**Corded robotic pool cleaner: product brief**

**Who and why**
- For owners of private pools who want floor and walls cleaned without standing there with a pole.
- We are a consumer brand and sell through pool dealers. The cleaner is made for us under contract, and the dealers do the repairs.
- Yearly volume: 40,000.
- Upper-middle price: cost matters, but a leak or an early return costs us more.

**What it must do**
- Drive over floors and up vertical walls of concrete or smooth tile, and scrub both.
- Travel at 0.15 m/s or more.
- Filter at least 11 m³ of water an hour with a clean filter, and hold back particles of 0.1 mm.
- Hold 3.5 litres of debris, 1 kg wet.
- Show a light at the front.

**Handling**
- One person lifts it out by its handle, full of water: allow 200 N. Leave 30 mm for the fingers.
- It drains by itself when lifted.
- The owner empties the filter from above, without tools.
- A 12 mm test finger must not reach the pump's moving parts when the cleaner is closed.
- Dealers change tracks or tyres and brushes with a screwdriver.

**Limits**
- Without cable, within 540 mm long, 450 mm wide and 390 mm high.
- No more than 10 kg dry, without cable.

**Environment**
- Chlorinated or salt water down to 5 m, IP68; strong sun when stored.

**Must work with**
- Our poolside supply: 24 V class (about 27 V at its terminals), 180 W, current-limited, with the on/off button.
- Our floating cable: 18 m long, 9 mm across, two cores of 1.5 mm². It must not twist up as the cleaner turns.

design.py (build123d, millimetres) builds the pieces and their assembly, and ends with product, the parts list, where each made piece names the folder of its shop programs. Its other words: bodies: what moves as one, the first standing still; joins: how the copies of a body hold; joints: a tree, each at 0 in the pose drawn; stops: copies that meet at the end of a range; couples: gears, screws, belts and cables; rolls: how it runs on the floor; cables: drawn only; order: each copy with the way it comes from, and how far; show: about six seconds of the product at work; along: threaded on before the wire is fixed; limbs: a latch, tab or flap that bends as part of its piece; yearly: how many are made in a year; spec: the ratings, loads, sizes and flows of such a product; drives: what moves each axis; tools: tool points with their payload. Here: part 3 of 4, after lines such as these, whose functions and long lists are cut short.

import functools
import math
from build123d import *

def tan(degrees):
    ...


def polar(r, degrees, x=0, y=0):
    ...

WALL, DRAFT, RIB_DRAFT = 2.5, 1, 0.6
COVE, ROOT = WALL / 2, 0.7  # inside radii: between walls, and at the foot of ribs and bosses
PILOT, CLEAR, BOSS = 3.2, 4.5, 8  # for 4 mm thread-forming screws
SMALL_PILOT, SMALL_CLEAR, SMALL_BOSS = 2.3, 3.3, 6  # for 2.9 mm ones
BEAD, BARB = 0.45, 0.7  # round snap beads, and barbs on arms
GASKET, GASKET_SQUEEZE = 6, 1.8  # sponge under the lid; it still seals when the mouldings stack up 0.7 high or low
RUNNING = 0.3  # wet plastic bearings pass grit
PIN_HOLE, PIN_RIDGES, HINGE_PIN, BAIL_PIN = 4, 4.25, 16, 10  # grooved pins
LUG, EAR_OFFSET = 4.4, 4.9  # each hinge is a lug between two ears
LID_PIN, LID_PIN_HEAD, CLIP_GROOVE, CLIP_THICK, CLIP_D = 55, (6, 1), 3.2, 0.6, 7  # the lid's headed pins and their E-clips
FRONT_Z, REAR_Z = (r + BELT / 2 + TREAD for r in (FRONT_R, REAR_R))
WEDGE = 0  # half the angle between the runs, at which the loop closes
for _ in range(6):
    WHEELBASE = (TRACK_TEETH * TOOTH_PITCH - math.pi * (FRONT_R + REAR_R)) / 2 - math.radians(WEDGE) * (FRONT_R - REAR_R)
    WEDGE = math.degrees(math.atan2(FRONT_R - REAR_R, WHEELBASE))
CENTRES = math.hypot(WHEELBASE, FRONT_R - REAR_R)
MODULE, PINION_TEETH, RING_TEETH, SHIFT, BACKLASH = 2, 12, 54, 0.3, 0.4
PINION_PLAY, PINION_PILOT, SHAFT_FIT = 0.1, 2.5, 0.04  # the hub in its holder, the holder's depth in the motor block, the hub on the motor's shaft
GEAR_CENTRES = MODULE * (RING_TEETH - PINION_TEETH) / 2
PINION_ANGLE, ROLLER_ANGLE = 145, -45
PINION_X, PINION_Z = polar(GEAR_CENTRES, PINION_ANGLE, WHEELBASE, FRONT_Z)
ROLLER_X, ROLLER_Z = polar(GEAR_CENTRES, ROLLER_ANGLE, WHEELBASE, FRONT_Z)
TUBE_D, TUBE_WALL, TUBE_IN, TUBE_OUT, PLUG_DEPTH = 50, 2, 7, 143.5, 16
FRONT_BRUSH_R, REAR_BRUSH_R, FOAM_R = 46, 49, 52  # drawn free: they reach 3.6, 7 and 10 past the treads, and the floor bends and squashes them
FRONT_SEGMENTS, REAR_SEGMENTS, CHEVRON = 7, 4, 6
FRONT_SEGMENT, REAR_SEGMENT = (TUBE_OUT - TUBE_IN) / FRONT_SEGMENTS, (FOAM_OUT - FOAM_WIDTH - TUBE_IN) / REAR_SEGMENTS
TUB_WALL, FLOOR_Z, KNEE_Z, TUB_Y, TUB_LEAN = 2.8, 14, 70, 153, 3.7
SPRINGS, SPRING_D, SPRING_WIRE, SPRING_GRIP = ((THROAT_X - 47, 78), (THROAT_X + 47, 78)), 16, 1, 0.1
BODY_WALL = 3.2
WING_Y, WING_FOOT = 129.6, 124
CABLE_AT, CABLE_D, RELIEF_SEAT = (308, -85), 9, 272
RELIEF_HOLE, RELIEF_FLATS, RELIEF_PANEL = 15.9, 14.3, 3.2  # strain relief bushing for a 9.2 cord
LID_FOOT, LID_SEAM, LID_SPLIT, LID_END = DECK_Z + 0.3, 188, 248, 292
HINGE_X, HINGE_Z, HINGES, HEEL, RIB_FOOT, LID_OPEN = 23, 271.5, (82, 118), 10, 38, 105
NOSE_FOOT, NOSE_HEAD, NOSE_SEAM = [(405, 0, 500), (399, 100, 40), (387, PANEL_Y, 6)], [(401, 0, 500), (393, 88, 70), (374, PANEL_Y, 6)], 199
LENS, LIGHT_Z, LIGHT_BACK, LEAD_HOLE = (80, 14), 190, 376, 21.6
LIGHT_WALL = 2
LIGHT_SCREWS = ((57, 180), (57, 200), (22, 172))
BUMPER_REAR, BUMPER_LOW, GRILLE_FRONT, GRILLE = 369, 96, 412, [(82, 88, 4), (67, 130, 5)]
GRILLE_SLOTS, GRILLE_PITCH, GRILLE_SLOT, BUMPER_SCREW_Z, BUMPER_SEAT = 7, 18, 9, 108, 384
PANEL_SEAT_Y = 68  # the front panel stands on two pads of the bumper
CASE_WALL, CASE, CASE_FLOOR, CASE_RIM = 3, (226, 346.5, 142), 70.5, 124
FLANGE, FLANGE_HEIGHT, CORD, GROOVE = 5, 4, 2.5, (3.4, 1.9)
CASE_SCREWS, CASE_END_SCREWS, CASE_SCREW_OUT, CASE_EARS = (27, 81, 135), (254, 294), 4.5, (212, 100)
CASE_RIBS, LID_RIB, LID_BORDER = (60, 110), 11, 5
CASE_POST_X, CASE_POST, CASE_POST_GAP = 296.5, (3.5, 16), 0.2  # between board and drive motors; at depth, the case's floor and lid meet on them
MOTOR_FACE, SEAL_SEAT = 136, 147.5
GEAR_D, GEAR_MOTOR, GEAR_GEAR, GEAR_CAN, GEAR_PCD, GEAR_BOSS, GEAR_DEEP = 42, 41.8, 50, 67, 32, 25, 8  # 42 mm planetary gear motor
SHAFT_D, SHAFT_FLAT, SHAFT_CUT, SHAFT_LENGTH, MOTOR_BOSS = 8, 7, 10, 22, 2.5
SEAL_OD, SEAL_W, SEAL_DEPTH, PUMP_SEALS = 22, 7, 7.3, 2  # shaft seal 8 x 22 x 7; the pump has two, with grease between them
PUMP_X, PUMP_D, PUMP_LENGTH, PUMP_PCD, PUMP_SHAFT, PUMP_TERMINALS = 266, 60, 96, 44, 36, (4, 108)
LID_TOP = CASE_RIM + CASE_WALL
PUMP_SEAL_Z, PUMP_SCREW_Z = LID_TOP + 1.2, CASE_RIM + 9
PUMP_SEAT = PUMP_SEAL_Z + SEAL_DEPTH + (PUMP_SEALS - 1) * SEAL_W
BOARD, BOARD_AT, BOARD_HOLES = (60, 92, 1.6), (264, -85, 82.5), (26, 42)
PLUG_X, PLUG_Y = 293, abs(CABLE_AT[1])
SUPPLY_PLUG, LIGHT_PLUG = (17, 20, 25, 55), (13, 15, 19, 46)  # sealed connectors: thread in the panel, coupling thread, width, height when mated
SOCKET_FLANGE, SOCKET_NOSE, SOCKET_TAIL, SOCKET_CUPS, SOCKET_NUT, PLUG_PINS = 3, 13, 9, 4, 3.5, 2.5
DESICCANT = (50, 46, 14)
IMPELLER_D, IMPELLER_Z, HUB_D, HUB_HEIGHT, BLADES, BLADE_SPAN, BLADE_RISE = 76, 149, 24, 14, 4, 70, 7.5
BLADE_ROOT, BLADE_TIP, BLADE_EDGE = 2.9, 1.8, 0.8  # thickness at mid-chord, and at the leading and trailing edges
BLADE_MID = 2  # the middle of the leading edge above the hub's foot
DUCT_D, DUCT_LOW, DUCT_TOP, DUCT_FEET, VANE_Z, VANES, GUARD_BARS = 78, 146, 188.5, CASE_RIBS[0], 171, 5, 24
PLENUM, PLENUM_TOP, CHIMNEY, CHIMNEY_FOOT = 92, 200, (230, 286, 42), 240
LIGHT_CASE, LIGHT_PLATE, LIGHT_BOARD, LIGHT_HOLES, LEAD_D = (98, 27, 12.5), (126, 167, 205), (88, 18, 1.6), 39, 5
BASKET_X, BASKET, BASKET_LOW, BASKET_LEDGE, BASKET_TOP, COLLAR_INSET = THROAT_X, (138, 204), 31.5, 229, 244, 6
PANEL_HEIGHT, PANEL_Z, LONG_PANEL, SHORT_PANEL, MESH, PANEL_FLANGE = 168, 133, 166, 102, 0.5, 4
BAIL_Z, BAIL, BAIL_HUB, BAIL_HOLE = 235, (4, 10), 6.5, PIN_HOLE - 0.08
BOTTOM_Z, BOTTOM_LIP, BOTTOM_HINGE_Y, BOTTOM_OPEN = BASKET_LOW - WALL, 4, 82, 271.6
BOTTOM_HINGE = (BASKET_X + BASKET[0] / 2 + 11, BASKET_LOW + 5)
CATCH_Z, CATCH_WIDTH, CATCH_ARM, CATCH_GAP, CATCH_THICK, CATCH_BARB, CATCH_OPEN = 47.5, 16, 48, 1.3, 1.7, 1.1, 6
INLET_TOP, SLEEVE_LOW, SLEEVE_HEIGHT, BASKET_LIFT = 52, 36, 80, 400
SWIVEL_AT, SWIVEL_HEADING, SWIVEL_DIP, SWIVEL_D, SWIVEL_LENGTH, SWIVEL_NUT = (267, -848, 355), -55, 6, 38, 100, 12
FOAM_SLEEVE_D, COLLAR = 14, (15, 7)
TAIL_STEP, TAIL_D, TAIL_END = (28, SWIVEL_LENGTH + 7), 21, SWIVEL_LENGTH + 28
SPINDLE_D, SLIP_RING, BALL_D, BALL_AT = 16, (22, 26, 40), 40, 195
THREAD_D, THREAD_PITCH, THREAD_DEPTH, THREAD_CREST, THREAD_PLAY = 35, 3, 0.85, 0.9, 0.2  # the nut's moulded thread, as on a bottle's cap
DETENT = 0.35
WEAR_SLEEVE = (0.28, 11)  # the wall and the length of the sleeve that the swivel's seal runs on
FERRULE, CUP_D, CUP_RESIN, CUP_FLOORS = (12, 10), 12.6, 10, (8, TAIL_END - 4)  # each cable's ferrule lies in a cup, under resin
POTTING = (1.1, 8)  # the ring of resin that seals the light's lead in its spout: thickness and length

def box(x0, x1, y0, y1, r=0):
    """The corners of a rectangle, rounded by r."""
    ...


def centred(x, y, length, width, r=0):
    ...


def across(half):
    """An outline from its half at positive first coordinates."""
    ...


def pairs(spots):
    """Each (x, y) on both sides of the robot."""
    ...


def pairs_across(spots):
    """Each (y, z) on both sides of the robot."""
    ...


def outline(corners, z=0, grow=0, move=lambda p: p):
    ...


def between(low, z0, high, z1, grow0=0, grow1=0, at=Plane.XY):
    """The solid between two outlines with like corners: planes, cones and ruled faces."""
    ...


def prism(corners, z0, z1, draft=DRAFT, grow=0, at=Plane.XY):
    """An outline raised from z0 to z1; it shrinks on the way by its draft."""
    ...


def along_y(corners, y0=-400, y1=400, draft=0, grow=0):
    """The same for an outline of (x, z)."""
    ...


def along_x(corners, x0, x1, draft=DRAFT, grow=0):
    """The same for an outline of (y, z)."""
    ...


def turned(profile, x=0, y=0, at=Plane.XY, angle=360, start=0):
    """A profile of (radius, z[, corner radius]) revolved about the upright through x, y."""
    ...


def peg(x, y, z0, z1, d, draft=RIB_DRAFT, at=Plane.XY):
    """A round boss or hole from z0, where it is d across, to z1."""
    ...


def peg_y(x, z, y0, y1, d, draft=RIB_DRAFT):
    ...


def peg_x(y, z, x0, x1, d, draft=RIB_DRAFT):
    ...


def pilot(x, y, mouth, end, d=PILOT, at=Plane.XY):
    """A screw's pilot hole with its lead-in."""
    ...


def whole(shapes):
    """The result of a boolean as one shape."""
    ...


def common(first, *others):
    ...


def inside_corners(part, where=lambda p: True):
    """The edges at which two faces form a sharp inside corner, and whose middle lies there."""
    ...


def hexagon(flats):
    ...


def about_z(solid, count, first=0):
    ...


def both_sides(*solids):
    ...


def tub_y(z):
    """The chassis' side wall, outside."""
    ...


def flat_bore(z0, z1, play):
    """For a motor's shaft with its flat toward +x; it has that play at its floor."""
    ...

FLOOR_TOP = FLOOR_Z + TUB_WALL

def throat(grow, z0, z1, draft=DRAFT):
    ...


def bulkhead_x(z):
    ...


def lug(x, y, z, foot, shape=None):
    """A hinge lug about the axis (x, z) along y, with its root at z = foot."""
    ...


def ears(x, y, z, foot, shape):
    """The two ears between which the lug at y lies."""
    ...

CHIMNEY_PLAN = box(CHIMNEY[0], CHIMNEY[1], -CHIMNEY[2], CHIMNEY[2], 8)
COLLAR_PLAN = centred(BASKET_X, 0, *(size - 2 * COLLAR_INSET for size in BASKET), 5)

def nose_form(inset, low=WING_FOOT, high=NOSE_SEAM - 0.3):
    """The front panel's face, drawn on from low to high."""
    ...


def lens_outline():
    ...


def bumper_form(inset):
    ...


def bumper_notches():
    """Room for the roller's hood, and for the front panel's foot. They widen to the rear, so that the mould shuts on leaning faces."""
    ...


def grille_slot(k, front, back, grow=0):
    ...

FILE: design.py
@functools.cache
def make_bumper():
    """The grille's two outer slots are pockets, with the long screws at their foot."""
    last = GRILLE_SLOTS // 2
    with BuildPart() as bumper:
        add(bumper_form(0))
        add(bumper_form(WALL), mode=Mode.SUBTRACT)
        fillet(inside_corners(bumper.part, lambda p: bumper_form(WALL).is_inside(p, 0.01)), COVE)
        add(bumper_notches(), mode=Mode.SUBTRACT)
        add(both_sides(along_x(centred(PANEL_SEAT_Y, WING_FOOT - 1, 2, 2.1), NOSE_FOOT[0][0] + 1, NOSE_FOOT[0][0] - 9, RIB_DRAFT)))
        add([along_x(centred(k * GRILLE_PITCH, BUMPER_SCREW_Z, GRILLE_SLOT + 4, 22, 5), GRILLE_FRONT - 1, BUMPER_SEAT, RIB_DRAFT) for k in (-last, last)])
        add([along_x(centred(k * GRILLE_PITCH, BUMPER_SCREW_Z, GRILLE_SLOT, 18, 3), GRILLE_FRONT, BUMPER_SEAT + WALL, RIB_DRAFT) for k in (-last, last)],
            mode=Mode.SUBTRACT)
        add([grille_slot(k, GRILLE_FRONT + 1, GRILLE_FRONT - WALL - 1) for k in range(1 - last, last)], mode=Mode.SUBTRACT)
        add([peg_x(k * GRILLE_PITCH, BUMPER_SCREW_Z, BUMPER_SEAT + 4, BUMPER_SEAT - 1, CLEAR, 0) for k in (-last, last)], mode=Mode.SUBTRACT)
        add(whole(along_x(across(GRILLE), GRILLE_FRONT + 1, GRILLE_FRONT - 0.7, 20, -3)), mode=Mode.SUBTRACT)  # the slots lie in a sunk field
    return bumper.part


# ---------------------------------------------------------------- motor block and water way

CASE_PLAN = box(CASE[0], CASE[1], -CASE[2], CASE[2], 6)
CASE_SCREW_SPOTS = pairs([*((x, y) for x in (CASE[0] - CASE_SCREW_OUT, CASE[1] + CASE_SCREW_OUT) for y in CASE_SCREWS),
                          *((x, CASE[2] + CASE_SCREW_OUT) for x in CASE_END_SCREWS)])
BOARD_SPOTS = [(BOARD_AT[0] + i * BOARD_HOLES[0], BOARD_AT[1] + j * BOARD_HOLES[1]) for i in (1, -1) for j in (1, -1)]
MOTOR_SCREWS = (PINION_X - GEAR_PCD / 2, PINION_X + GEAR_PCD / 2)
PUMP_SCREWS = (PUMP_X - PUMP_PCD / 2, PUMP_X + PUMP_PCD / 2)


@functools.cache
def case_form(inset):
    """The case under a depth, with the well that the pump motor hangs in."""
    with BuildPart() as form:
        add(prism(box(CASE[0], CASE[1], -CASE[2], CASE[2]), CASE_RIM + inset, CASE_FLOOR + inset, RIB_DRAFT, -inset))
        fillet(form.edges().group_by(Axis.Z)[0].sort_by(Axis.X)[-1], 20 - inset)
        ends = [e for face in form.faces() if abs(face.normal_at().Y) > 0.9 for e in face.edges() if e.center().Z < CASE_RIM - 1]
        fillet(ends + [form.edges().group_by(Axis.Z)[0].sort_by(Axis.X)[0]], 6 - inset)
        r, floor = PUMP_D / 2 + 4.6 - inset, CASE_RIM - PUMP_LENGTH - 6 + inset
        add(turned([(0, CASE_FLOOR + 5), (r + 0.6, CASE_FLOOR + 5), (r, floor, 6 - inset), (0, floor)], PUMP_X))
    return form.part


def seal_bore(mouth, floor):
    """For shaft seals 8 x 22 x 7 and their shaft, as a profile."""
    r = SEAL_OD / 2 - 0.02
    return [(0, mouth + 1), (r + 0.5, mouth + 1), (r + 0.5, mouth), (r, mouth - 1), (r, floor), (SHAFT_D / 2 + 1.5, floor), (SHAFT_D / 2 + 1.5, floor - 3),
            (0, floor - 3)]


def sealed_hole(mouth, end):
    """For an M4 screw with an O-ring 4 x 1 under its head, as a profile."""
    return [(0, mouth + 1), (3.2, mouth + 1), (3.2, mouth - 0.8), (CLEAR / 2, mouth - 0.8), (CLEAR / 2 - 0.1, end), (0, end)]


LEFT = Plane(origin=(0, 0, 0), x_dir=(-1, 0, 0), z_dir=(0, 1, 0))


def case_side_holes():
    return [turned(seal_bore(SEAL_SEAT + PINION_PILOT, SEAL_SEAT - SEAL_DEPTH), -PINION_X, PINION_Z, LEFT),
            *(turned(sealed_hole(SEAL_SEAT, MOTOR_FACE - 1), -x, PINION_Z, LEFT) for x in MOTOR_SCREWS)]


def screw_lugs(z0, z1):
    long, wide = SMALL_BOSS + 2.6, SMALL_BOSS + 0.6
    return [prism(centred(x, y - math.copysign(1, y), wide, long, 3.2) if abs(y) > CASE[2] else centred(x + math.copysign(1, PUMP_X - x), y, long, wide,
                                                                                                        3.2), z0, z1)
            for x, y in CASE_SCREW_SPOTS]

@functools.cache
def make_case():
    floor, under = CASE_FLOOR + CASE_WALL, CASE_RIM - FLANGE_HEIGHT
    pad = along_x([(MOTOR_FACE - 0.12, floor - 1), (CASE[2], floor - 1), (CASE[2], PINION_Z + 6), (MOTOR_FACE + 0.17, PINION_Z + 6)], PINION_X - GEAR_D / 2,
                  CASE[1], 0)
    notch = along_y([(PINION_X - GEAR_BOSS / 2 - 0.4, CASE_RIM), (PINION_X - GEAR_BOSS / 2 + 0.05, PINION_Z - GEAR_BOSS / 2 - 0.1, 12.4),
                     (PINION_X + GEAR_BOSS / 2 - 0.05, PINION_Z - GEAR_BOSS / 2 - 0.1, 12.4),
                     (PINION_X + GEAR_BOSS / 2 + 0.4, CASE_RIM)], 100, 150, grow=0.15)
    seat = common(whole(pad - notch), case_form(1), prism(box(PINION_X - GEAR_D / 2, 400, 0, 200), floor - 1, CASE_RIM))
    saddle = along_y([(CASE[0], floor - 1), (CASE[1], floor - 1), (CASE[1], PINION_Z - 8), (PINION_X - GEAR_D / 2 - 3, PINION_Z - 8),
                      (PINION_X - GEAR_D / 2 - 5, floor + 4), (CASE[0] + 7, floor + 4, 6), (CASE[0], floor + 32)])  # it runs out up the rear wall
    ribs = [whole(common(saddle, prism(centred(PUMP_X, y, 200, 2.2), floor - 1, CASE_RIM, RIB_DRAFT),
                         case_form(1)) - peg_y(PINION_X, PINION_Z, 0, 200, GEAR_D + 0.4, 0)) for y in CASE_RIBS]
    post = prism(centred(CASE_POST_X, CASE_RIBS[0], *CASE_POST, 1), floor - 1, CASE_RIM - CASE_POST_GAP, RIB_DRAFT)
    nose = whole(peg_y(PINION_X, PINION_Z, CASE[2] - 2, SEAL_SEAT + PINION_PILOT, SEAL_OD + 5.6)  # it takes the seal and the pilot of the pinion's holder
                 - along_y(centred(PINION_X, PINION_Z, 40, 9), SEAL_SEAT, SEAL_SEAT + 4, -DRAFT))
    with BuildPart() as case:
        add(case_form(0))
        add(prism(CASE_PLAN, CASE_RIM, under, grow=FLANGE))
        fillet(inside_corners(case.part), ROOT)
        add(screw_lugs(CASE_RIM, CASE_RIM - 10))
        add(both_sides(prism(box(CASE_EARS[0] - 6, CASE[0], CASE_EARS[1] - 7, CASE_EARS[1] + 7, 4), CASE_RIM, under)))
        add(both_sides(nose, *(peg_y(x, PINION_Z, CASE[2] - 2, SEAL_SEAT, 9.4) for x in MOTOR_SCREWS)))
        add(case_form(CASE_WALL), mode=Mode.SUBTRACT)
        add(both_sides(seat, post, *ribs) + [peg(x, y, floor - 1, BOARD_AT[2], SMALL_BOSS + 0.4) for x, y in BOARD_SPOTS])
        fillet(inside_corners(case.part, lambda p: abs(p.Y) < MOTOR_FACE - 1 and p.Z < CASE_RIM - 11), ROOT)  # ribs and bosses
        add(whole(prism(CASE_PLAN, CASE_RIM + 1, CASE_RIM - GROOVE[1], 0, GROOVE[0] / 2) - prism(CASE_PLAN, CASE_RIM + 2, under, 0, -GROOVE[0] / 2)),
            mode=Mode.SUBTRACT)
        add([pilot(x, y, CASE_RIM, CASE_RIM - 8, SMALL_PILOT + 0.15) for x, y in CASE_SCREW_SPOTS] + [pilot(x, y, BOARD_AT[2], floor + 0.5, SMALL_PILOT + 0.15)
                                                                                                      for x, y in BOARD_SPOTS], mode=Mode.SUBTRACT)
        add([peg(x, y, CASE_RIM + 1, under - 1, CLEAR, 0) for x, y in pairs([CASE_EARS])] + both_sides(*case_side_holes()), mode=Mode.SUBTRACT)
    return case.part


@functools.cache
def make_case_lid():
    """Its ribs and the case's posts bear 5 m of water, and its border keeps the seal squeezed between the screws."""
    with BuildPart() as lid:
        add([prism(CASE_PLAN, CASE_RIM, LID_TOP, grow=FLANGE), *screw_lugs(CASE_RIM, LID_TOP)])
        add(both_sides(*(prism(box(CASE[0] + 1, CASE[1] - 1, y - 1.1, y + 1.1), LID_TOP - 1, LID_TOP + LID_RIB, RIB_DRAFT) for y in (PUMP_D / 2, *CASE_RIBS))))
        add(whole(prism(CASE_PLAN, LID_TOP - 1, LID_TOP + LID_BORDER) - prism(CASE_PLAN, LID_TOP - 2, LID_TOP + LID_RIB, -DRAFT, -2.3)))
        add([peg(PUMP_X, 0, LID_TOP - 1, PUMP_SEAT, SEAL_OD + 6.4), *(peg(x, 0, LID_TOP - 1, PUMP_SCREW_Z, 9.4) for x in PUMP_SCREWS)])
        add(both_sides(peg(PUMP_X, DUCT_FEET, LID_TOP - 1, DUCT_LOW, BOSS + 0.6)))
        add([turned(seal_bore(PUMP_SEAT, PUMP_SEAL_Z), PUMP_X), *(turned(sealed_hole(PUMP_SCREW_Z, CASE_RIM - 1), x) for x in PUMP_SCREWS)],
            mode=Mode.SUBTRACT)
        add(peg(PUMP_X, 0, CASE_RIM - 1, CASE_RIM + MOTOR_BOSS + 0.1, GEAR_BOSS + 0.2), mode=Mode.SUBTRACT)
        add(both_sides(pilot(PUMP_X, DUCT_FEET, DUCT_LOW, DUCT_LOW - 16, PILOT + 0.2)), mode=Mode.SUBTRACT)
        add([peg(PLUG_X, y, LID_TOP + 1, CASE_RIM - 1, size[0] + 0.3) for y, size in ((-PLUG_Y, SUPPLY_PLUG), (PLUG_Y, LIGHT_PLUG))], mode=Mode.SUBTRACT)
        add([peg(x, y, LID_TOP + 1, CASE_RIM - 1, SMALL_CLEAR, 0) for x, y in CASE_SCREW_SPOTS], mode=Mode.SUBTRACT)
    return lid.part


def make_controller():
    with BuildPart() as board:
        with BuildSketch():
            RectangleRounded(BOARD[0], BOARD[1], 2)
            with GridLocations(2 * BOARD_HOLES[0], 2 * BOARD_HOLES[1], 2, 2):
                Circle(1.6, mode=Mode.SUBTRACT)
        extrude(amount=BOARD[2])
    return board.part


def blade_loft(section):
    """A solid through radial sections that fall as the angle rises: turned anticlockwise, the blade lifts the water."""
    wires = [Wire.make_polygon([Vector(*polar(r, BLADE_SPAN * k / 6), z) for r, z in section(BLADE_RISE * (1 - k / 6))]) for k in range(7)]
    return Solid.make_loft(wires)


def blade_section(z):
    """The blade is thickest at mid-chord, and tapers to its leading and trailing edges."""
    swell = 4 * z * (BLADE_RISE - z) / BLADE_RISE ** 2
    root, tip = ((BLADE_EDGE + (full - BLADE_EDGE) * swell) / 2 for full in (BLADE_ROOT, BLADE_TIP))
    inner, outer, mid = HUB_D / 2 - 1, IMPELLER_D / 2, z + BLADE_MID
    return [(inner, mid - root), (outer, mid - tip), (outer, mid + tip), (inner, mid + root)]


def make_impeller():
    """It stands on z = 0; the motor's shaft ends at the floor of its bore."""
    hub, floor = HUB_D / 2, CASE_RIM + PUMP_SHAFT - IMPELLER_Z
    blade = blade_loft(blade_section)
    pad = blade_loft(lambda z: [(hub - 1, 0), (hub + 0.15, 0), (hub + 0.15 + (z + BLADE_MID) * tan(DRAFT), z + BLADE_MID), (hub - 1, z + BLADE_MID)])
    with BuildPart() as impeller:
        add(turned([(0, 0), (6.3, 0), (6.5, floor + 0.5), (hub - 2.4, floor + 0.5), (hub - 2.2, 0), (hub, 0), (hub - 0.25, HUB_HEIGHT, 2), (0, HUB_HEIGHT)]))
        add(about_z(blade, BLADES) + about_z(pad, BLADES))
        add([flat_bore(-1, floor, 0), peg(0, 0, -0.5, 0.9, SHAFT_D + 2, 45), peg(0, 0, floor - 1, HUB_HEIGHT + 1, CLEAR, 0)], mode=Mode.SUBTRACT)
    return impeller.part


DUCT_R = DUCT_D / 2 + WALL + 0.1  # outside, under the bead


def make_water_tube():
    """Its vanes take the swirl out of the jet, and with the bars under its mouth they keep fingers from the impeller."""
    r, hub, bead, top = DUCT_D / 2, HUB_D / 2 + 2.5, DUCT_TOP - 4, DUCT_TOP - 2
    middle = (hub + r) / 2
    with BuildPart() as tube:
        add(turned([(r + 2, DUCT_LOW), (r + 8, DUCT_LOW), (r + 8, DUCT_LOW + WALL), (DUCT_R + 0.4, DUCT_LOW + WALL, 1), (DUCT_R, bead - 0.4),
                    (DUCT_R + BEAD, bead + 0.05), (DUCT_R + BEAD, bead + 1),
                    (DUCT_R - 0.3, DUCT_TOP), (r + 0.2, DUCT_TOP), (r, VANE_Z), (r + 0.25, DUCT_LOW + 2)], PUMP_X))
        add(both_sides(prism(box(PUMP_X - 7, PUMP_X + 7, r + 5, DUCT_FEET + 6, 4), DUCT_LOW, DUCT_LOW + WALL)))
        add(turned([(hub - 2, VANE_Z), (hub, VANE_Z), (hub - 0.2, top + 1, 3), (0, top + 1), (0, top - 1), (hub - 2.2, top - 1, 1)], PUMP_X))
        add(turned([(middle - 1, VANE_Z), (middle + 1, VANE_Z), (middle + 0.8, top), (middle - 0.8, top)], PUMP_X))
        with Locations((PUMP_X, 0)):
            add(about_z(prism(box(hub - 1, r + 1.2, -1, 1), VANE_Z, top - 2.5, RIB_DRAFT), VANES))
            bars = about_z(prism(box(r + 3, r + 7, -0.9, 0.9), DUCT_LOW + 1, LID_TOP + LID_BORDER + 1), GUARD_BARS)
            add([bar for k, bar in enumerate(bars) if 360 * k / GUARD_BARS % 90 != 45])  # the lid's ribs stand in the four gaps
        add(both_sides(peg(PUMP_X, DUCT_FEET, DUCT_LOW + 4, DUCT_LOW - 1, CLEAR, 0)), mode=Mode.SUBTRACT)
    return tube.part


TRAY_TOP, TRAY_BORE, TRAY_BARB = DUCT_TOP + WALL, DUCT_R + BEAD + 0.12, 16
PLENUM_PLAN, CHIMNEY_TOP = centred(PUMP_X, 0, PLENUM, PLENUM, 14), LID_FOOT - GASKET + GASKET_SQUEEZE


def manifold_form(inset):
    """The plenum over the water tube, which narrows to the chimney under the lid."""
    plenum = prism(PLENUM_PLAN, TRAY_TOP - inset, PLENUM_TOP - 0.4 * inset, DRAFT, inset * tan(DRAFT) - inset)
    low, high = ((z - 0.4 * inset, side) for z, side in ((PLENUM_TOP, TRAY_TOP), (CHIMNEY_FOOT, CHIMNEY_TOP)))
    grow = [(side - z) * tan(DRAFT) - inset for z, side in (low, high)]
    funnel = between(PLENUM_PLAN, low[0], CHIMNEY_PLAN, high[0], *grow)
    return whole(plenum.fuse(funnel, prism(CHIMNEY_PLAN, high[0], CHIMNEY_TOP + inset, DRAFT, grow[1])))


@functools.cache
def make_manifold():
    """All the water goes to the top jet, whose 8 N press the robot on."""
    with BuildPart() as manifold:
        add(manifold_form(0))
        add(manifold_form(WALL), mode=Mode.SUBTRACT)
    return manifold.part


def tray_windows(low):
    """Over the tray's four barbs."""
    r = TRAY_BORE + 0.1
    return [turned([(30, low), (r, low), (r + 0.1, TRAY_TOP + 0.5), (30, TRAY_TOP + 0.5)], PUMP_X, angle=TRAY_BARB + 2, start=90 * k + 44 - TRAY_BARB / 2)
            for k in range(4)]


def make_manifold_tray():
    """It is welded under the manifold, which its tongue locates, and clicks onto the water tube; the shut lid keeps it there."""
    lip, bore, bead = DUCT_R + 0.07, TRAY_BORE, DUCT_TOP - 4
    with BuildPart() as tray:
        add(prism(PLENUM_PLAN, TRAY_TOP, DUCT_TOP))
        add(prism(PLENUM_PLAN, TRAY_TOP - 1, TRAY_TOP + 1.5, grow=-WALL - 0.1))
        add(prism(PLENUM_PLAN, TRAY_TOP, TRAY_TOP + 2, 0, -WALL - 1.5), mode=Mode.SUBTRACT)
        add(turned([(bore, DUCT_TOP + 0.5), (bore + 0.1, bead - 4), (bore + 0.6, bead - 5), (bore + 1.8, bead - 5), (bore + 2, DUCT_TOP + 0.5)], PUMP_X))
        add([turned([(bore + 1, bead + 0.07), (bore, bead + 0.07), (lip, bead - 0.43), (lip, bead - 1.2), (bore + 0.1, bead - 4), (bore + 1, bead - 4)], PUMP_X,
                    angle=TRAY_BARB, start=90 * k + 45 - TRAY_BARB / 2) for k in range(4)])
        add([peg(PUMP_X, 0, TRAY_TOP + 0.5, DUCT_TOP - 0.5, DUCT_D + 0.5), *tray_windows(bead + 0.1)], mode=Mode.SUBTRACT)
    return tray.part


# ---------------------------------------------------------------- light panel

LIGHT_FRONT = LIGHT_BACK + WALL
LIGHT_BOARD_X = LIGHT_FRONT + 4.5
LIGHT_SPOUT = Plane((LIGHT_BACK - POTTING[1], 0, LIGHT_Z), (0, 1, 0), (1, 0, 0)).location


def light_room(x0, x1, inset):
    return along_x(centred(0, LIGHT_Z, LIGHT_CASE[0], LIGHT_CASE[1], 5), x0, x1, DRAFT, -inset)


def light_form(inset):
    lens = common(along_x(lens_outline(), LIGHT_FRONT + 2, 410, DRAFT, 0.45 - inset), nose_form(inset, 170, 210))
    return whole(light_room(LIGHT_FRONT - inset, LIGHT_FRONT + LIGHT_CASE[2] - inset, inset).fuse(lens))


def make_light_case():
    with BuildPart() as case:
        add(light_form(0))
        add(light_form(LIGHT_WALL), mode=Mode.SUBTRACT)
        fillet(inside_corners(case.part), LIGHT_WALL / 2)
    return case.part


def potting_cup(grow=0):
    """The room round the light's lead, from its spout's mouth inward."""
    return peg(0, 0, 0, POTTING[1], LEAD_D + 2 * (POTTING[0] + grow))


def make_light_back():
    """The clear case is welded onto it; its collar shuts the bulkhead's hole."""
    (width, low, high), collar_end = LIGHT_PLATE, bulkhead_x(LIGHT_Z) - BODY_WALL
    with BuildPart() as back:
        add(along_x(box(-width / 2, width / 2, low, high, 5), LIGHT_BACK, LIGHT_FRONT))
        add(light_room(LIGHT_FRONT - 1, LIGHT_FRONT + 1.5, 2.1))
        add(light_room(LIGHT_FRONT, LIGHT_FRONT + 2, 3.4), mode=Mode.SUBTRACT)
        add([peg_x(y, LIGHT_Z, LIGHT_BACK + 1, end, SMALL_BOSS + 0.3) for y in (LIGHT_HOLES, -LIGHT_HOLES) for end in (LIGHT_BOARD_X, LIGHT_BACK - 3.5)])
        add(peg_x(0, LIGHT_Z, LIGHT_BACK + 1, LIGHT_BACK - POTTING[1], LEAD_D + 6))
        add(whole(peg_x(0, LIGHT_Z, LIGHT_BACK + 1, collar_end, LEAD_HOLE - 0.4) - peg_x(0, LIGHT_Z, LIGHT_BACK + 2, collar_end - 1, LEAD_HOLE - 4.4, -RIB_DRAFT)))
        fillet(inside_corners(back.part, lambda p: p.X < LIGHT_FRONT - 1), ROOT)
        add(LIGHT_SPOUT * potting_cup(), mode=Mode.SUBTRACT)
        add([pilot(y, LIGHT_Z, LIGHT_BOARD_X, LIGHT_BACK - 1.6, SMALL_PILOT + 0.15, Plane.YZ) for y in (LIGHT_HOLES, -LIGHT_HOLES)], mode=Mode.SUBTRACT)
        add([peg_x(y, z, LIGHT_FRONT + 1, LIGHT_BACK - 1, SMALL_CLEAR, 0)
             for y, z in pairs_across(LIGHT_SCREWS)] + [peg_x(0, LIGHT_Z, LIGHT_FRONT + 1, LIGHT_BACK - 9, LEAD_D + 0.4)], mode=Mode.SUBTRACT)
    return back.part


def make_light_board():
    with BuildPart() as board:
        with BuildSketch():
            RectangleRounded(LIGHT_BOARD[0], LIGHT_BOARD[1], 2)
            with GridLocations(2 * LIGHT_HOLES, 0, 2, 1):
                Circle(1.6, mode=Mode.SUBTRACT)
        extrude(amount=LIGHT_BOARD[2])
    return board.part


# ---------------------------------------------------------------- filter basket

BASKET_PLAN = centred(BASKET_X, 0, *BASKET, 8)
BASKET_REAR, BASKET_FRONT = BASKET_X - BASKET[0] / 2, BASKET_X + BASKET[0] / 2
CATCH_X = BASKET_REAR - CATCH_GAP  # the inner face of the bottom's catch


def basket_form(inset):
    """A tub that stands upside down, and the collar on it."""
    walls = prism(BASKET_PLAN, BASKET_LOW - inset, BASKET_LEDGE - inset, RIB_DRAFT, inset * tan(RIB_DRAFT) - inset)
    return whole(walls.fuse(prism(COLLAR_PLAN, BASKET_LEDGE - 5, BASKET_TOP + inset, RIB_DRAFT, -inset)))


def panel_places(long):
    """The middles of two opposite windows, on the walls' inner faces: y up the wall, z outward."""
    reach = BASKET[0 if long else 1] / 2 - WALL - (PANEL_Z - BASKET_LOW) * tan(RIB_DRAFT)
    return [Pos(BASKET_X, 0, PANEL_Z) * Rot(0, 0, turn) * Pos(0, -reach, 0) * Rot(90 - RIB_DRAFT, 0, 0) for turn in ((90, 270) if long else (0, 180))]


def basket_windows():
    """Front, rear, right and left."""
    return [prism(centred(0, 0, width, PANEL_HEIGHT, 4), -1, 40, -DRAFT, at=Plane(place)) for width in (LONG_PANEL, SHORT_PANEL)
            for place in panel_places(width == LONG_PANEL)]


def bail_holes():
    return [peg_x(0, BAIL_Z, BASKET_X + way * 58, BASKET_X + way * 110, PIN_HOLE + RUNNING, 0) for way in (1, -1)]


def bottom_hinge_holes(d):
    return both_sides(peg_y(*BOTTOM_HINGE, BOTTOM_HINGE_Y - HINGE_PIN / 2, 150, d, 0))


@functools.cache
def make_basket():
    x, z = BOTTOM_HINGE
    knuckle = [(BASKET_FRONT - 1.5, BASKET_LOW), (x + 4.5, BASKET_LOW, 4.4), (x + 4.4, z + 4.5, 4.2), (BASKET_FRONT - 1.5, z + 8)]
    catch = [(BASKET_REAR + 1, CATCH_Z), (CATCH_X - 0.2 - CATCH_BARB, CATCH_Z - 0.1), (CATCH_X - 0.2 - CATCH_BARB, CATCH_Z - 1), (BASKET_REAR + 1, CATCH_Z - 7)]
    with BuildPart() as basket:
        add(basket_form(0))
        add(basket_form(WALL), mode=Mode.SUBTRACT)
        add(both_sides(lug(x, BOTTOM_HINGE_Y, z, BASKET_LOW, knuckle)) + [along_y(catch, -CATCH_WIDTH / 2, CATCH_WIDTH / 2)])
        add(basket_windows() + bail_holes() + bottom_hinge_holes(PIN_HOLE), mode=Mode.SUBTRACT)
    return basket.part


BAIL_IN = (BASKET[0] / 2 - COLLAR_INSET + 0.5, BASKET[1] / 2 - COLLAR_INSET + 1)


def make_bail():
    """It lies on the ledge, round the collar; its pivot is the x axis."""
    (x, y), (thick, wide) = BAIL_IN, BAIL
    plan = [(x + thick, -wide), (x + thick, y + thick, 6 + thick), (-x - thick, y + thick, 6 + thick), (-x - thick, -wide), (-x, -wide), (-x, y, 6), (x, y, 6),
            (x, -wide)]
    rib = across([(x - 2, y + 1), (x - 16, y + thick + 5, 12)])  # it stiffens the grip
    with BuildPart() as bail:
        add([prism(plan, 0, way * wide / 2) for way in (1, -1)])
        add(along_x([(-wide / 2, -wide / 2, wide / 2 - 0.1), (y + 20, -wide / 2), (y + 20, wide / 2), (-wide / 2, wide / 2, wide / 2 - 0.1)], -100, 100, 0),
            mode=Mode.INTERSECT)
        add([prism(rib, 0, way * thick / 2) for way in (1, -1)])
        add([peg_x(0, 0, way * (x + 1), way * (x + BAIL_HUB), wide - 1.5) for way in (1, -1)])
        add(peg_x(0, 0, -100, 100, BAIL_HOLE, 0), mode=Mode.SUBTRACT)
    return bail.part


def panel_barbs(width):
    """The middle of each barb, and the way that it points."""
    return [(x, way) for x in (-width / 2 + 20, width / 2 - 20) for way in (1, -1)]


def barb_notches(width):
    return [prism(box(x - 7, x + 7, *sorted((way * (PANEL_HEIGHT / 2 - 0.2), way * (PANEL_HEIGHT / 2 + 8)))), -3, WALL + 0.1, 0)
            for x, way in panel_barbs(width)]


def filter_mesh(width):
    # A weave of about 70 microns
    with BuildPart() as mesh:
        with BuildSketch(Plane.XY.offset(-2)):
            RectangleRounded(width - 1.5, PANEL_HEIGHT - 1.5, 3)
        extrude(amount=MESH)
    return mesh.part


THUMB_PAD, FOOT_PAD = across([(9, 1.5), (5, 11, 5)]), across([(17, 1.5), (12, 24, 4)])  # at the head of each rib, and at the foot of a middle one


def filter_frame(width, bays):
    """It is moulded onto its mesh, and snaps into a window from inside."""
    window, edge, face = centred(0, 0, width, PANEL_HEIGHT, 4), PANEL_HEIGHT / 2, MESH - 2
    ribs = [width * (k / bays - 0.5) for k in range(1, bays)]
    barb = [(edge - 1, WALL + 0.1), (edge + BARB, WALL + 0.1), (edge + BARB, WALL + 0.7), (edge - 0.5, WALL + 2.6), (edge - 1.8, WALL + 2.6),
            (edge - 1.9, WALL - 1), (edge - 1, WALL - 1)]
    with BuildPart() as frame:
        add([prism(window, -2, 0, grow=PANEL_FLANGE), prism(box(-25, 25, edge, edge + PANEL_FLANGE + 4, 3), -2, 0)])  # with the tab that it is pulled by
        add(barb_notches(width), mode=Mode.SUBTRACT)
        add(prism(window, -1, WALL + 1, grow=-0.2))
        add([prism(window, face, WALL + 2, -DRAFT, -2.4), prism(window, face, -3, 0, -2.4)], mode=Mode.SUBTRACT)
        add([prism(centred(x, 0, 2, PANEL_HEIGHT - 3), face, 1.5) for x in ribs] + [prism(centred(0, 0, width - 3, 2), face, 1.5)])
        add([prism([(x + u, edge - v, *r) for u, v, *r in THUMB_PAD], face, 1) for x in ribs])
        add([prism([(u, v - edge, *r) for u, v, *r in FOOT_PAD], face, 1) for x in ribs if not x])
        add([along_x([(way * y, z) for y, z in barb], x - 6, x + 6, 0) for x, way in panel_barbs(width)])
        add(filter_mesh(width), mode=Mode.SUBTRACT)
    return frame.part


def make_long_frame():
    return filter_frame(LONG_PANEL, 4)


def make_short_frame():
    return filter_frame(SHORT_PANEL, 3)


def make_long_mesh():
    return filter_mesh(LONG_PANEL)


def make_short_mesh():
    return filter_mesh(SHORT_PANEL)


INLET = WALL + 0.2  # the inlet's bore, from that of the throat


def catch_window():
    return along_x(box(-CATCH_WIDTH / 2 - 0.5, CATCH_WIDTH / 2 + 0.5, CATCH_Z - 8, CATCH_Z + 0.1), CATCH_X + 0.5, CATCH_X - 40, -RIB_DRAFT)


@functools.cache
def make_basket_bottom():
    """It shuts flat on the walls' foot, with a lip inside them. It swings right round onto the basket's front, so that no hand can lever its hinges."""
    x, z = BOTTOM_HINGE
    ear = [(BASKET_FRONT - 3, BOTTOM_Z), (x + 4.7, BOTTOM_Z), (x + 4.5, z + 4.6, 4.4), (x - 3, z + 4.6, 4), (BASKET_FRONT + 0.6, BASKET_LOW),
           (BASKET_FRONT - 3, BASKET_LOW)]
    with BuildPart() as bottom:
        add(prism(BASKET_PLAN, BOTTOM_Z, BASKET_LOW))
        add(prism(BASKET_PLAN, BASKET_LOW, BASKET_LOW + BOTTOM_LIP, 12, -WALL - 0.15))
        add(prism(BASKET_PLAN, BASKET_LOW, BASKET_LOW + BOTTOM_LIP + 1, -DRAFT, -WALL - 2.5), mode=Mode.SUBTRACT)
        add([throat(INLET + 2, BOTTOM_Z + 1, INLET_TOP, RIB_DRAFT), *both_sides(*ears(x, BOTTOM_HINGE_Y, z, BOTTOM_Z, ear))])
        add([prism(box(CATCH_X - 1, BASKET_REAR + 3, 1 - CATCH_ARM / 2, CATCH_ARM / 2 - 1), BOTTOM_Z, BASKET_LOW),
             prism(box(CATCH_X - CATCH_THICK, CATCH_X, -CATCH_ARM / 2, CATCH_ARM / 2), BOTTOM_Z, CATCH_Z + 10, RIB_DRAFT)])
        add([throat(INLET, BOTTOM_Z - 1, INLET_TOP + 1, RIB_DRAFT), throat(INLET + 2, BOTTOM_Z - 0.5, BOTTOM_Z + 2, 45)], mode=Mode.SUBTRACT)  # and its lead-in
        add([catch_window(), *bottom_hinge_holes(PIN_HOLE + RUNNING)], mode=Mode.SUBTRACT)
    return bottom.part


SLEEVE_GROW = INLET + 1.85


def make_inlet_sleeve():
    """A cloth tube: the flow holds it open, and it falls shut over the inlet when the pump stops."""
    with BuildPart() as sleeve:
        add(throat(SLEEVE_GROW + MESH, SLEEVE_LOW, SLEEVE_LOW + SLEEVE_HEIGHT, 0))
        add(throat(SLEEVE_GROW, SLEEVE_LOW, SLEEVE_LOW + SLEEVE_HEIGHT, 0), mode=Mode.SUBTRACT)
    return sleeve.part


def make_sleeve_ring():
    """It squeezes the sleeve onto the inlet by 0.2."""
    with BuildPart() as ring:
        add(throat(SLEEVE_GROW + MESH + 2.4, SLEEVE_LOW, SLEEVE_LOW + 8))
        add(throat(SLEEVE_GROW + MESH - 0.1, SLEEVE_LOW - 1, SLEEVE_LOW + 9, RIB_DRAFT), mode=Mode.SUBTRACT)
    return ring.part


def make_basket_spring():
    with BuildPart() as spring:
        with BuildSketch():
            Circle(SPRING_D / 2)
            Circle(SPRING_D / 2 - SPRING_WIRE, mode=Mode.SUBTRACT)
        extrude(amount=BOTTOM_Z - FLOOR_TOP)
    return spring.part


# ---------------------------------------------------------------- swivel: z runs from the robot's end toward the supply

SWIVEL_R, SPINDLE_FLANGE = SWIVEL_D / 2, (WALL + 0.2, WALL + 3.2)
SWIVEL_SEAL, THREAD_START = (30, SWIVEL_NUT + 3), SWIVEL_NUT - 7  # shaft seal 16 x 30 x 7, and where its back lies
ROTOR_Z = CUP_FLOORS[0] + FERRULE[1] + CUP_RESIN


def cup_r(depth):
    """A cable's cup, that far from its floor."""
    return CUP_D / 2 + depth * tan(RIB_DRAFT)


def cable_way(mouth, floor):
    """The profile from a bell mouth, on which the cable bends, to the floor of its cup."""
    r, way = CABLE_D / 2 + 0.1, math.copysign(1, floor - mouth)
    return [(r + 1.5, mouth), (r + 0.4, mouth + way), (r, mouth + way * 2.5), (r + 0.06, floor), (cup_r(0), floor)]


def thread_ridge(play):
    """The turns of the body's thread, grown by play away from the flank that bears."""
    half = lambda r: THREAD_CREST / 2 + (THREAD_D / 2 - r) * tan(30)
    root, crest = THREAD_D / 2 - THREAD_DEPTH - 0.3, (THREAD_D + play) / 2
    section = Face(Wire.make_polygon([(root, 0, -half(root) - play), (crest - 0.04, 0, -half(crest) - play), (crest, 0, half(crest)), (root, 0, half(root))]))
    turn = Solid.sweep(section, Wire([Edge.make_helix(THREAD_PITCH, THREAD_PITCH, crest)]), is_frenet=True)
    return [turn.translate((0, 0, SWIVEL_NUT + 0.3 - k * THREAD_PITCH)) for k in range(4)]


def detents(play):
    """Two ramps on the body's shoulder; they click into the nut's rim, so that the turning spindle can't undo it."""
    shape = across([(1.5 + play, SWIVEL_NUT + 0.3), (0.7 + play, SWIVEL_NUT - DETENT - play)])
    return about_z(along_x(shape, THREAD_D / 2 - 1.5, SWIVEL_R - 0.2 + 10 * play, 0), 2)


def make_swivel_nut():
    """It screws onto the body, and takes the cable's pull from the spindle's flange: 200 N are 1.2 MPa on the flanks."""
    r, top, major, minor = SWIVEL_R, SWIVEL_NUT, (THREAD_D + THREAD_PLAY) / 2, (THREAD_D + THREAD_PLAY) / 2 - THREAD_DEPTH
    with BuildPart() as nut:
        add(turned([(SPINDLE_D / 2 + RUNNING / 2, 0), (r - 0.2, 0, 4), (r, top), (major + 0.2, top), (minor + 0.1, top - 0.7), (minor - 0.05, WALL),
                    (SPINDLE_D / 2 + RUNNING / 2, WALL)]))
        add([turn & peg(0, 0, THREAD_START - 0.3, top + 1, SWIVEL_D, 0) for turn in thread_ridge(THREAD_PLAY)], mode=Mode.SUBTRACT)
        add(about_z(peg(r + 2, 0, -1, THREAD_START, 8, 16), 8), mode=Mode.SUBTRACT)  # flutes
        add(detents(0.05), mode=Mode.SUBTRACT)
    return nut.part


def make_swivel_body():
    r, root, top, end, start = SWIVEL_R, THREAD_D / 2 - THREAD_DEPTH, SWIVEL_NUT, SWIVEL_LENGTH, THREAD_START
    bore, seat, (step_d, step) = SWIVEL_SEAL[0] / 2 - 0.04, SLIP_RING[2] + SLIP_RING[1], TAIL_STEP
    floor, stop = CUP_FLOORS[1], SLIP_RING[0] / 2 - 3
    with BuildPart() as body:
        add(turned([(bore + 0.5, start), (root, start), (root, top), (r, top), (r - 0.9, end, 3),
                    (step_d / 2, end), (step_d / 2 - 0.1, step, 1.5), (TAIL_D / 2, step), (TAIL_D / 2 - 0.3, TAIL_END, 2), *cable_way(TAIL_END, floor),
                    (cup_r(floor - step + 3), step - 3), (step_d / 2 - 3.6, step - 3), (step_d / 2 - 3.5, end - 3), (bore - 0.9, end - 3, 1),
                    (bore, SWIVEL_SEAL[1]), (bore + 0.09, start + 1.5)]))
        lead_in = turned([(0, start), (root - 0.1, start), (r - 0.5, start + 1.2), (r - 0.5, top + 0.5), (0, top + 0.5)])
        add([turn & lead_in for turn in thread_ridge(0)])
        add(detents(0))
        for edge, foot in ((bore - 2.5, SWIVEL_SEAL[1]), (SLIP_RING[0] / 2 - 0.03, SLIP_RING[2]), (stop, seat)):
            # Ribs: the seal's shoulder, the slip ring's grip, and its stop
            add(about_z(prism(box(edge, bore + 0.6, -0.8, 0.8), end - 1.5, foot, RIB_DRAFT, (seat - foot) * tan(RIB_DRAFT) + 0.1), 4))
        add(about_z(prism(box(stop, step_d / 2 - 2.5, -0.8, 0.8), step - 2, end - 2, RIB_DRAFT, 0.2), 4))
    return body.part


def make_swivel_spindle():
    r, (low, high), flange, end = SPINDLE_D / 2, SPINDLE_FLANGE, SWIVEL_SEAL[0] / 2 - 2.5, SLIP_RING[2] - 4
    with BuildPart() as spindle:
        add(turned([(cup_r(end - CUP_FLOORS[0]), end), (r - 0.35, end), (r - 0.13, high + WEAR_SLEEVE[1]), (r - 0.025, high), (flange, high), (flange, low), (r, low),
                    (r - 0.05, 0), *cable_way(0, CUP_FLOORS[0])]))
    return spindle.part


def make_collar():
    """It closes the end of the lead's foam sleeve."""
    r, length = COLLAR[0] / 2, COLLAR[1]
    with BuildPart() as collar:
        add(turned([(CABLE_D / 2 + 0.15, 0), (r, 0), (r - 0.15, length, 0.8), (CABLE_D / 2 + 0.05, length)]))
    return collar.part


def make_ball_float():
    with BuildPart() as ball:
        Sphere(BALL_D / 2)
        add([peg(0, 0, way * BALL_D, 0, CABLE_D + 0.5) for way in (1, -1)], mode=Mode.SUBTRACT)  # its waist grips the cable
    return ball.part


# ---------------------------------------------------------------- bought parts


def pan_screw(d, length, head, height, tip):
    with BuildPart() as screw:
        add(turned([(0, -length), (d / 2 - min(tip / 2, d * 0.4), -length), (d / 2, tip - length), (d / 2, 0), (head / 2, 0),
                    (head / 2, height, height * 0.55), (0, height)]))
        add(about_z(between(centred(0, 0, d * 0.25, d * 0.2), height * 0.4, centred(0, 0, d * 1.05, d * 0.2), height + 0.1),
                    2) + [between(centred(0, 0, d * 0.2, d * 0.25), height * 0.4, centred(0, 0, d * 0.2, d * 1.05), height + 0.1)], mode=Mode.SUBTRACT)
    return screw.part


@functools.cache
def tapping_screw(d, length):
    return pan_screw(d, length, 1.9 * d, 0.83 * d, 0.8 * d)


@functools.cache
def machine_screw(length):
    return pan_screw(4, length, 8, 3.1, 0.48)


def dowel(d, length):
    with BuildPart() as pin:
        Cylinder(d / 2, length, align=(Align.CENTER, Align.CENTER, Align.MIN))
        chamfer(pin.edges().filter_by(GeomType.CIRCLE), d / 10)
    return pin.part


def grooved_pin(length, start, end):
    """Ridges stand up beside three grooves between start and end; they bite into a plain hole."""
    with BuildPart() as pin:
        add(dowel(PIN_HOLE, length))
        add([ridge for side in (-17, 17) for ridge in about_z(peg(PIN_RIDGES / 2 - 0.3, 0, start, end, 0.6, 0), 3, side)])
        add(about_z(prism([(PIN_HOLE / 2 - 0.5, 0), (PIN_HOLE, -2), (PIN_HOLE, 2)], start, end, 0), 3), mode=Mode.SUBTRACT)
    return pin.part


def ring(bore, outside, z0, z1):
    return turned([(bore / 2, z0), (outside / 2, z0), (outside / 2, z1), (bore / 2, z1)])


def make_case_seal():
    with BuildPart() as seal:
        path = outline(CASE_PLAN)
        with BuildSketch(Plane(path @ 0, z_dir=path % 0)):
            Circle(CORD / 2)
        sweep(path=path)
    return seal.part


def shaft_seal(d, outside):
    """Its back lies on z = 0; the open side, with the spring, faces the water."""
    r, h, w = d / 2, (outside - d) / 2, SEAL_W
    case = [(0.93, 0), (1, 0.1), (1, 0.9), (0.93, 1), (0.76, 1), (0.72, 0.95), (0.72, 0.28)]
    lip = [(0.3, 0.28), (0.25, 0.42), (0.3, 0.56), (0.4, 0.62), (0.4, 0.72), (0.3, 0.76), (0.36, 0.8), (0.36, 0.88), (0.3, 0.95), (0.23, 0.95), (0, 0.72),
           (0.205, 0.28), (0.22, 0)]
    return turned([(r + a * h, b * w) for a, b in case] + [(r + a * w, b * w) for a, b in lip])


GEARBOX_HOLES = [polar(GEAR_PCD / 2, 90 * k) for k in range(4)]

def make_gearbox():
    with BuildPart() as gearbox:
        Cylinder(GEAR_D / 2, GEAR_GEAR, align=(Align.CENTER, Align.CENTER, Align.MAX))
        chamfer(gearbox.edges().filter_by(GeomType.CIRCLE), 0.4)
        add(peg(0, 0, 0, MOTOR_BOSS, GEAR_BOSS, 0))
        add([ring(GEAR_D - 0.8, GEAR_D + 1, z, z + 0.5) for z in (-GEAR_DEEP - 1, 2 - GEAR_GEAR)], mode=Mode.SUBTRACT)
        add([peg(x, y, 1, -GEAR_DEEP, 4, 0) for x, y in GEARBOX_HOLES] + [peg(0, 0, 5, -GEAR_DEEP, SHAFT_D + 0.2, 0)], mode=Mode.SUBTRACT)
    return gearbox.part


MOTOR_END, MOTOR_TAGS = -GEAR_GEAR - GEAR_CAN, GEAR_MOTOR * 0.33


def make_drive_motor():
    with BuildPart() as motor:
        add(turned([(0, -GEAR_GEAR), (GEAR_MOTOR / 2, -GEAR_GEAR), (GEAR_MOTOR / 2, MOTOR_END, 1.2), (6.7, MOTOR_END), (6.7, MOTOR_END - 2),
                    (0, MOTOR_END - 2)]))
        with Locations((0, MOTOR_TAGS, MOTOR_END - 2.5), (0, -MOTOR_TAGS, MOTOR_END - 2.5)):
            Box(3.8, 0.5, 7)  # terminals
    return motor.part


def motor_shaft(length, cut):
    with BuildPart() as shaft:
        add(turned([(0, -GEAR_DEEP), (SHAFT_D / 2, -GEAR_DEEP), (SHAFT_D / 2, length - 0.7), (SHAFT_D / 2 - 0.7, length), (0, length)]))
        with Locations((SHAFT_FLAT, 0, length)):
            Box(SHAFT_D, SHAFT_D, 2 * cut, mode=Mode.SUBTRACT)  # the flat
    return shaft.part


def make_pump_shaft():
    with BuildPart() as shaft:
        add(motor_shaft(PUMP_SHAFT, SHAFT_CUT + 2))
        add(peg(0, 0, PUMP_SHAFT + 1, PUMP_SHAFT - 10, 4, 0), mode=Mode.SUBTRACT)
    return shaft.part


def make_pump_motor():
    """A brushed can motor: a 608 bearing in its brass cap, and a 626 with a wave washer at its foot."""
    r, (tag_x, tag_z) = PUMP_D / 2, PUMP_TERMINALS
    with BuildPart() as motor:
        add(turned([(0, MOTOR_BOSS), (GEAR_BOSS / 2, MOTOR_BOSS), (GEAR_BOSS / 2, 0), (r, 0, 1), (r, -10), (r - 0.4, -10), (r - 0.4, -10.6), (r, -10.6),
                    (r, 4 - PUMP_LENGTH, 2), (12, 4 - PUMP_LENGTH), (12, -PUMP_LENGTH, 1), (0, -PUMP_LENGTH)]))
        with Locations(*((x, -r - 2, tag_z - CASE_RIM) for x in (tag_x, -tag_x))):
            Box(0.8, 8, 4.8)  # terminals
        add([peg(x - PUMP_X, 0, 1, -GEAR_DEEP, 4, 0) for x in PUMP_SCREWS] + [peg(0, 0, 5, -GEAR_DEEP, SHAFT_D + 0.2, 0)], mode=Mode.SUBTRACT)
    return motor.part


def panel_socket(size):
    """A sealed socket with its gasket, its keyway and two solder cups; z = 0 is the panel's face."""
    thread_d, nose, width, _ = size
    with BuildPart() as socket_:
        add(turned([(0, -SOCKET_TAIL), (thread_d / 2 - 0.5, -SOCKET_TAIL), (thread_d / 2, 0.5 - SOCKET_TAIL), (thread_d / 2, 0), (width / 2, 0),
                    (width / 2, SOCKET_FLANGE, 0.5), (nose / 2, SOCKET_FLANGE), (nose / 2, SOCKET_NOSE - 0.6), (nose / 2 - 0.6, SOCKET_NOSE),
                    (nose / 2 - 2, SOCKET_NOSE), (nose / 2 - 2.5, SOCKET_NOSE - 0.5), (nose / 2 - 2.5, SOCKET_FLANGE), (0, SOCKET_FLANGE)]))
        add(prism(centred(nose / 2 - 2.5, 0, 2, 2), SOCKET_FLANGE, SOCKET_NOSE + 1, 0), mode=Mode.SUBTRACT)
        add([peg(0, y, 1 - SOCKET_TAIL, -SOCKET_TAIL - SOCKET_CUPS, 2.6, 0) for y in (PLUG_PINS, -PLUG_PINS)])
    return socket_.part


def socket_nut(size):
    with BuildPart() as nut:
        add(prism(hexagon(size[0] + 5), 0, -SOCKET_NUT, 0))
        add(peg(0, 0, 1, -SOCKET_NUT - 1, size[0], 0), mode=Mode.SUBTRACT)
    return nut.part


def cable_plug(size, cable_d):
    """Keyed insert, coupling ring, body and cable clamp of the plug, as one; it stands as mated on its socket."""
    _, nose, width, height = size
    r, low, ring_top = width / 2, SOCKET_FLANGE + 1, SOCKET_NOSE + 5
    with BuildPart() as plug:
        add(turned([(0, low), (nose / 2 - 2.6, low), (nose / 2 - 2.6, SOCKET_NOSE), (nose / 2, SOCKET_NOSE), (nose / 2, low), (r, low), (r, ring_top, 1),
                    (r - 2.5, ring_top), (r - 2.5, height - 14), (r - 1.5, height - 14), (r - 2, height, 2), (cable_d / 2, height),
                    (cable_d / 2, height - 12), (0, height - 12)]))
        add(prism(centred(nose / 2 - 2.6, 0, 1.8, 1.8), low, SOCKET_NOSE + 1, 0))
        add(about_z(peg(r + 0.6, 0, low + 2, ring_top + 1, 2.4, 0), 12), mode=Mode.SUBTRACT)  # the ring's grip
    return plug.part


LID_PIN_START = HINGES[0] - EAR_OFFSET - LUG / 2 - 0.3
CLIP_AT = HINGES[1] + EAR_OFFSET + LUG / 2 + 0.3 - LID_PIN_START


def make_lid_pin():
    """It slips through both hinges of a side by hand; z = 0 is under its head."""
    r, (head, height), groove_end = PIN_HOLE / 2, LID_PIN_HEAD, CLIP_AT + CLIP_THICK + 0.05
    return turned([(0, -height), (head / 2, -height, 0.4), (head / 2, 0), (r, 0), (r, CLIP_AT), (CLIP_GROOVE / 2, CLIP_AT), (CLIP_GROOVE / 2, groove_end),
                   (r, groove_end), (r, LID_PIN - 1), (r - 0.6, LID_PIN), (0, LID_PIN)])


def make_clip():
    with BuildPart() as clip:
        add(ring(CLIP_GROOVE, CLIP_D, 0, CLIP_THICK))
        add(prism(box(0, CLIP_D, -0.42 * CLIP_GROOVE, 0.42 * CLIP_GROOVE), -1, 1, 0), mode=Mode.SUBTRACT)
    return clip.part


def make_strain_relief():
    """Two hinged halves, closed round the cord; its cone snaps behind the panel."""
    r, bore, head, tail, neck = RELIEF_HOLE / 2, 4.6, 8, -12, -RELIEF_PANEL - 0.1
    with BuildPart() as bushing:
        add(turned([(bore, tail), (r - 0.9, tail), (r + 0.5, neck), (r - 0.1, neck), (r - 0.1, 0), (r + 1.5, 0), (r + 1.5, head, 0.8), (bore, head)]))
        add(both_sides(prism(box(-20, 20, RELIEF_FLATS / 2 - 0.1, 20), tail, 0, 0), prism(box(-20, 20, RELIEF_FLATS / 2 + 1.2, 20), 0, head, 0)),
            mode=Mode.SUBTRACT)
        add([prism(box(-20, 20, -0.15, 0.15), tail, 0, 0), prism(box(-20, 0, -0.15, 0.15), 0, head, 0)], mode=Mode.SUBTRACT)
    return bushing.part


def make_lead_potting():
    with BuildPart() as resin:
        add(potting_cup(-0.015))
        add(peg(0, 0, -1, POTTING[1] + 1, LEAD_D, 0), mode=Mode.SUBTRACT)
    return resin.part


def make_ferrule():
    """It is crimped twice onto the cable's jacket, and bears on the cup's floor with 33 mm2: 6 MPa at a pull of 200 N."""
    d, length = FERRULE
    with BuildPart() as ferrule:
        add(ring(CABLE_D, d, 0, length))
        add([ring(d - 1, d + 1, z - 1, z + 1) for z in (0.3 * length, 0.7 * length)], mode=Mode.SUBTRACT)
    return ferrule.part


def make_cable_potting():
    """It only seals; z = 0 is the cup's floor."""
    low, high = FERRULE[1], FERRULE[1] + CUP_RESIN
    return turned([(CABLE_D / 2, low), (cup_r(low) - 0.015, low), (cup_r(high) - 0.015, high), (CABLE_D / 2, high)])


def make_wear_sleeve():
    (wall, length), r = WEAR_SLEEVE, SPINDLE_D / 2
    return turned([(r, 0), (r + wall, 0), (r + wall, length - 0.8), (r + 0.1, length), (r, length)])


def make_desiccant():
    with BuildPart() as bag:
        Box(*DESICCANT, align=(Align.CENTER, Align.CENTER, Align.MIN))
        fillet(bag.edges(), 5)
    return bag.part


ROTOR_D = round(2 * cup_r(ROTOR_Z - CUP_FLOORS[0]) + 0.04, 1)


def make_slip_ring():
    d, length, z = SLIP_RING
    return turned([(ROTOR_D / 2 + 0.1, z), (d / 2, z, 0.6), (d / 2, z + length, 0.6), (0, z + length), (0, z + 4), (ROTOR_D / 2 + 0.1, z + 4)])


def make_slip_ring_rotor():
    return peg(0, 0, ROTOR_Z, SLIP_RING[2] + 4, ROTOR_D, 0)


# ---------------------------------------------------------------- assembly: of each pair, the right copy stands first

UP, DOWN, FORWARD, BACK = [0, 0, 1], [0, 0, -1], [1, 0, 0], [-1, 0, 0]
SIDE_NAMES, OUTWARD = ("right", "left"), ([0, -1, 0], [0, 1, 0])
# The robot is drawn as it is set down: its foam rings, still round, just touch the floor. Its weight then squashes them, and it sinks onto its tracks.
SINK = FOAM_R - REAR_Z
SET_DOWN = Pos(0, 0, SINK)


def above_floor(point):
    """For a point whose height is measured from the treads."""
    return list(Vector(point) + (0, 0, SINK))


def facing(point, way):
    return Plane(point, z_dir=way).location


def upright(spots, z):
    return [Pos(x, y, z) for x, y in spots]


def on_both_sides(spots, y, way=1):
    """For (x, z) spots at a distance y(x, z) from the middle; z points outward, or inward if way is -1."""
    return [facing((x, side * y(x, z), z), (0, side * way, 0)) for side in (-1, 1) for x, z in spots]


def in_mesh(wheel, angle):
    """A small gear in the wheel's ring."""
    return wheel * Rot(0, 0, angle) * Pos(GEAR_CENTRES, 0) * Rot(0, 0, -angle * RING_TEETH / PINION_TEETH)


SIDES = [Pos(0, 0, REAR_Z) * Rot(90, 0, 0) * Rot(0, 0, WEDGE) * Rot(flip, 0, 0) for flip in (0, 180)]
FRONTS = [side * Pos(CENTRES, 0) for side in SIDES]
PINIONS, ROLLERS = ([in_mesh(wheel, way * (angle - WEDGE)) for wheel, way in zip(FRONTS, (1, -1))] for angle in (PINION_ANGLE, ROLLER_ANGLE))
STUBS, FRONT_AXES, MOTORS = ([Pos(x, 0, z) * Rot(way * 90, 0, 0) for way in (1, -1)]
                             for x, z in ((WHEELBASE, FRONT_Z), (ROLLER_X, ROLLER_Z), (PINION_X, PINION_Z)))
HALVES = ROLLERS + SIDES
DOORS = [Pos(PINION_X, 0, PINION_Z) * Rot(0, 0, turn) * Pos(0, -tub_y(PINION_Z), 0) * Rot(90 + TUB_LEAN, 0, 0) for turn in (0, 180)]
SHAFT_SEALS = [*(motor * Pos(0, 0, SEAL_SEAT - SEAL_DEPTH) for motor in MOTORS), *(Pos(PUMP_X, 0, PUMP_SEAL_Z + k * SEAL_W) for k in range(PUMP_SEALS))]
SEALED = on_both_sides([(x, PINION_Z) for x in MOTOR_SCREWS], lambda x, z: SEAL_SEAT) + upright([(x, 0) for x in PUMP_SCREWS], PUMP_SCREW_Z)
FRONT_BRUSHES = [roller * Pos(0, 0, TUBE_IN + k * FRONT_SEGMENT) * Rot(0, 0, CHEVRON * abs(k - FRONT_SEGMENTS // 2)) for roller in ROLLERS
                 for k in range(FRONT_SEGMENTS)]
REAR_BRUSHES = [side * Pos(0, 0, TUBE_IN + k * REAR_SEGMENT) for side in SIDES for k in range(REAR_SEGMENTS)]
SUPPLY_PLACE, LIGHT_SOCKET_PLACE = upright([(PLUG_X, -PLUG_Y), (PLUG_X, PLUG_Y)], LID_TOP)
LID_PINS = [Plane((HINGE_X, side * LID_PIN_START, HINGE_Z), FORWARD, (0, side, 0)).location for side in (-1, 1)]
LIGHT_PLACE = Plane((LIGHT_BOARD_X, 0, LIGHT_Z), (0, 1, 0), FORWARD).location
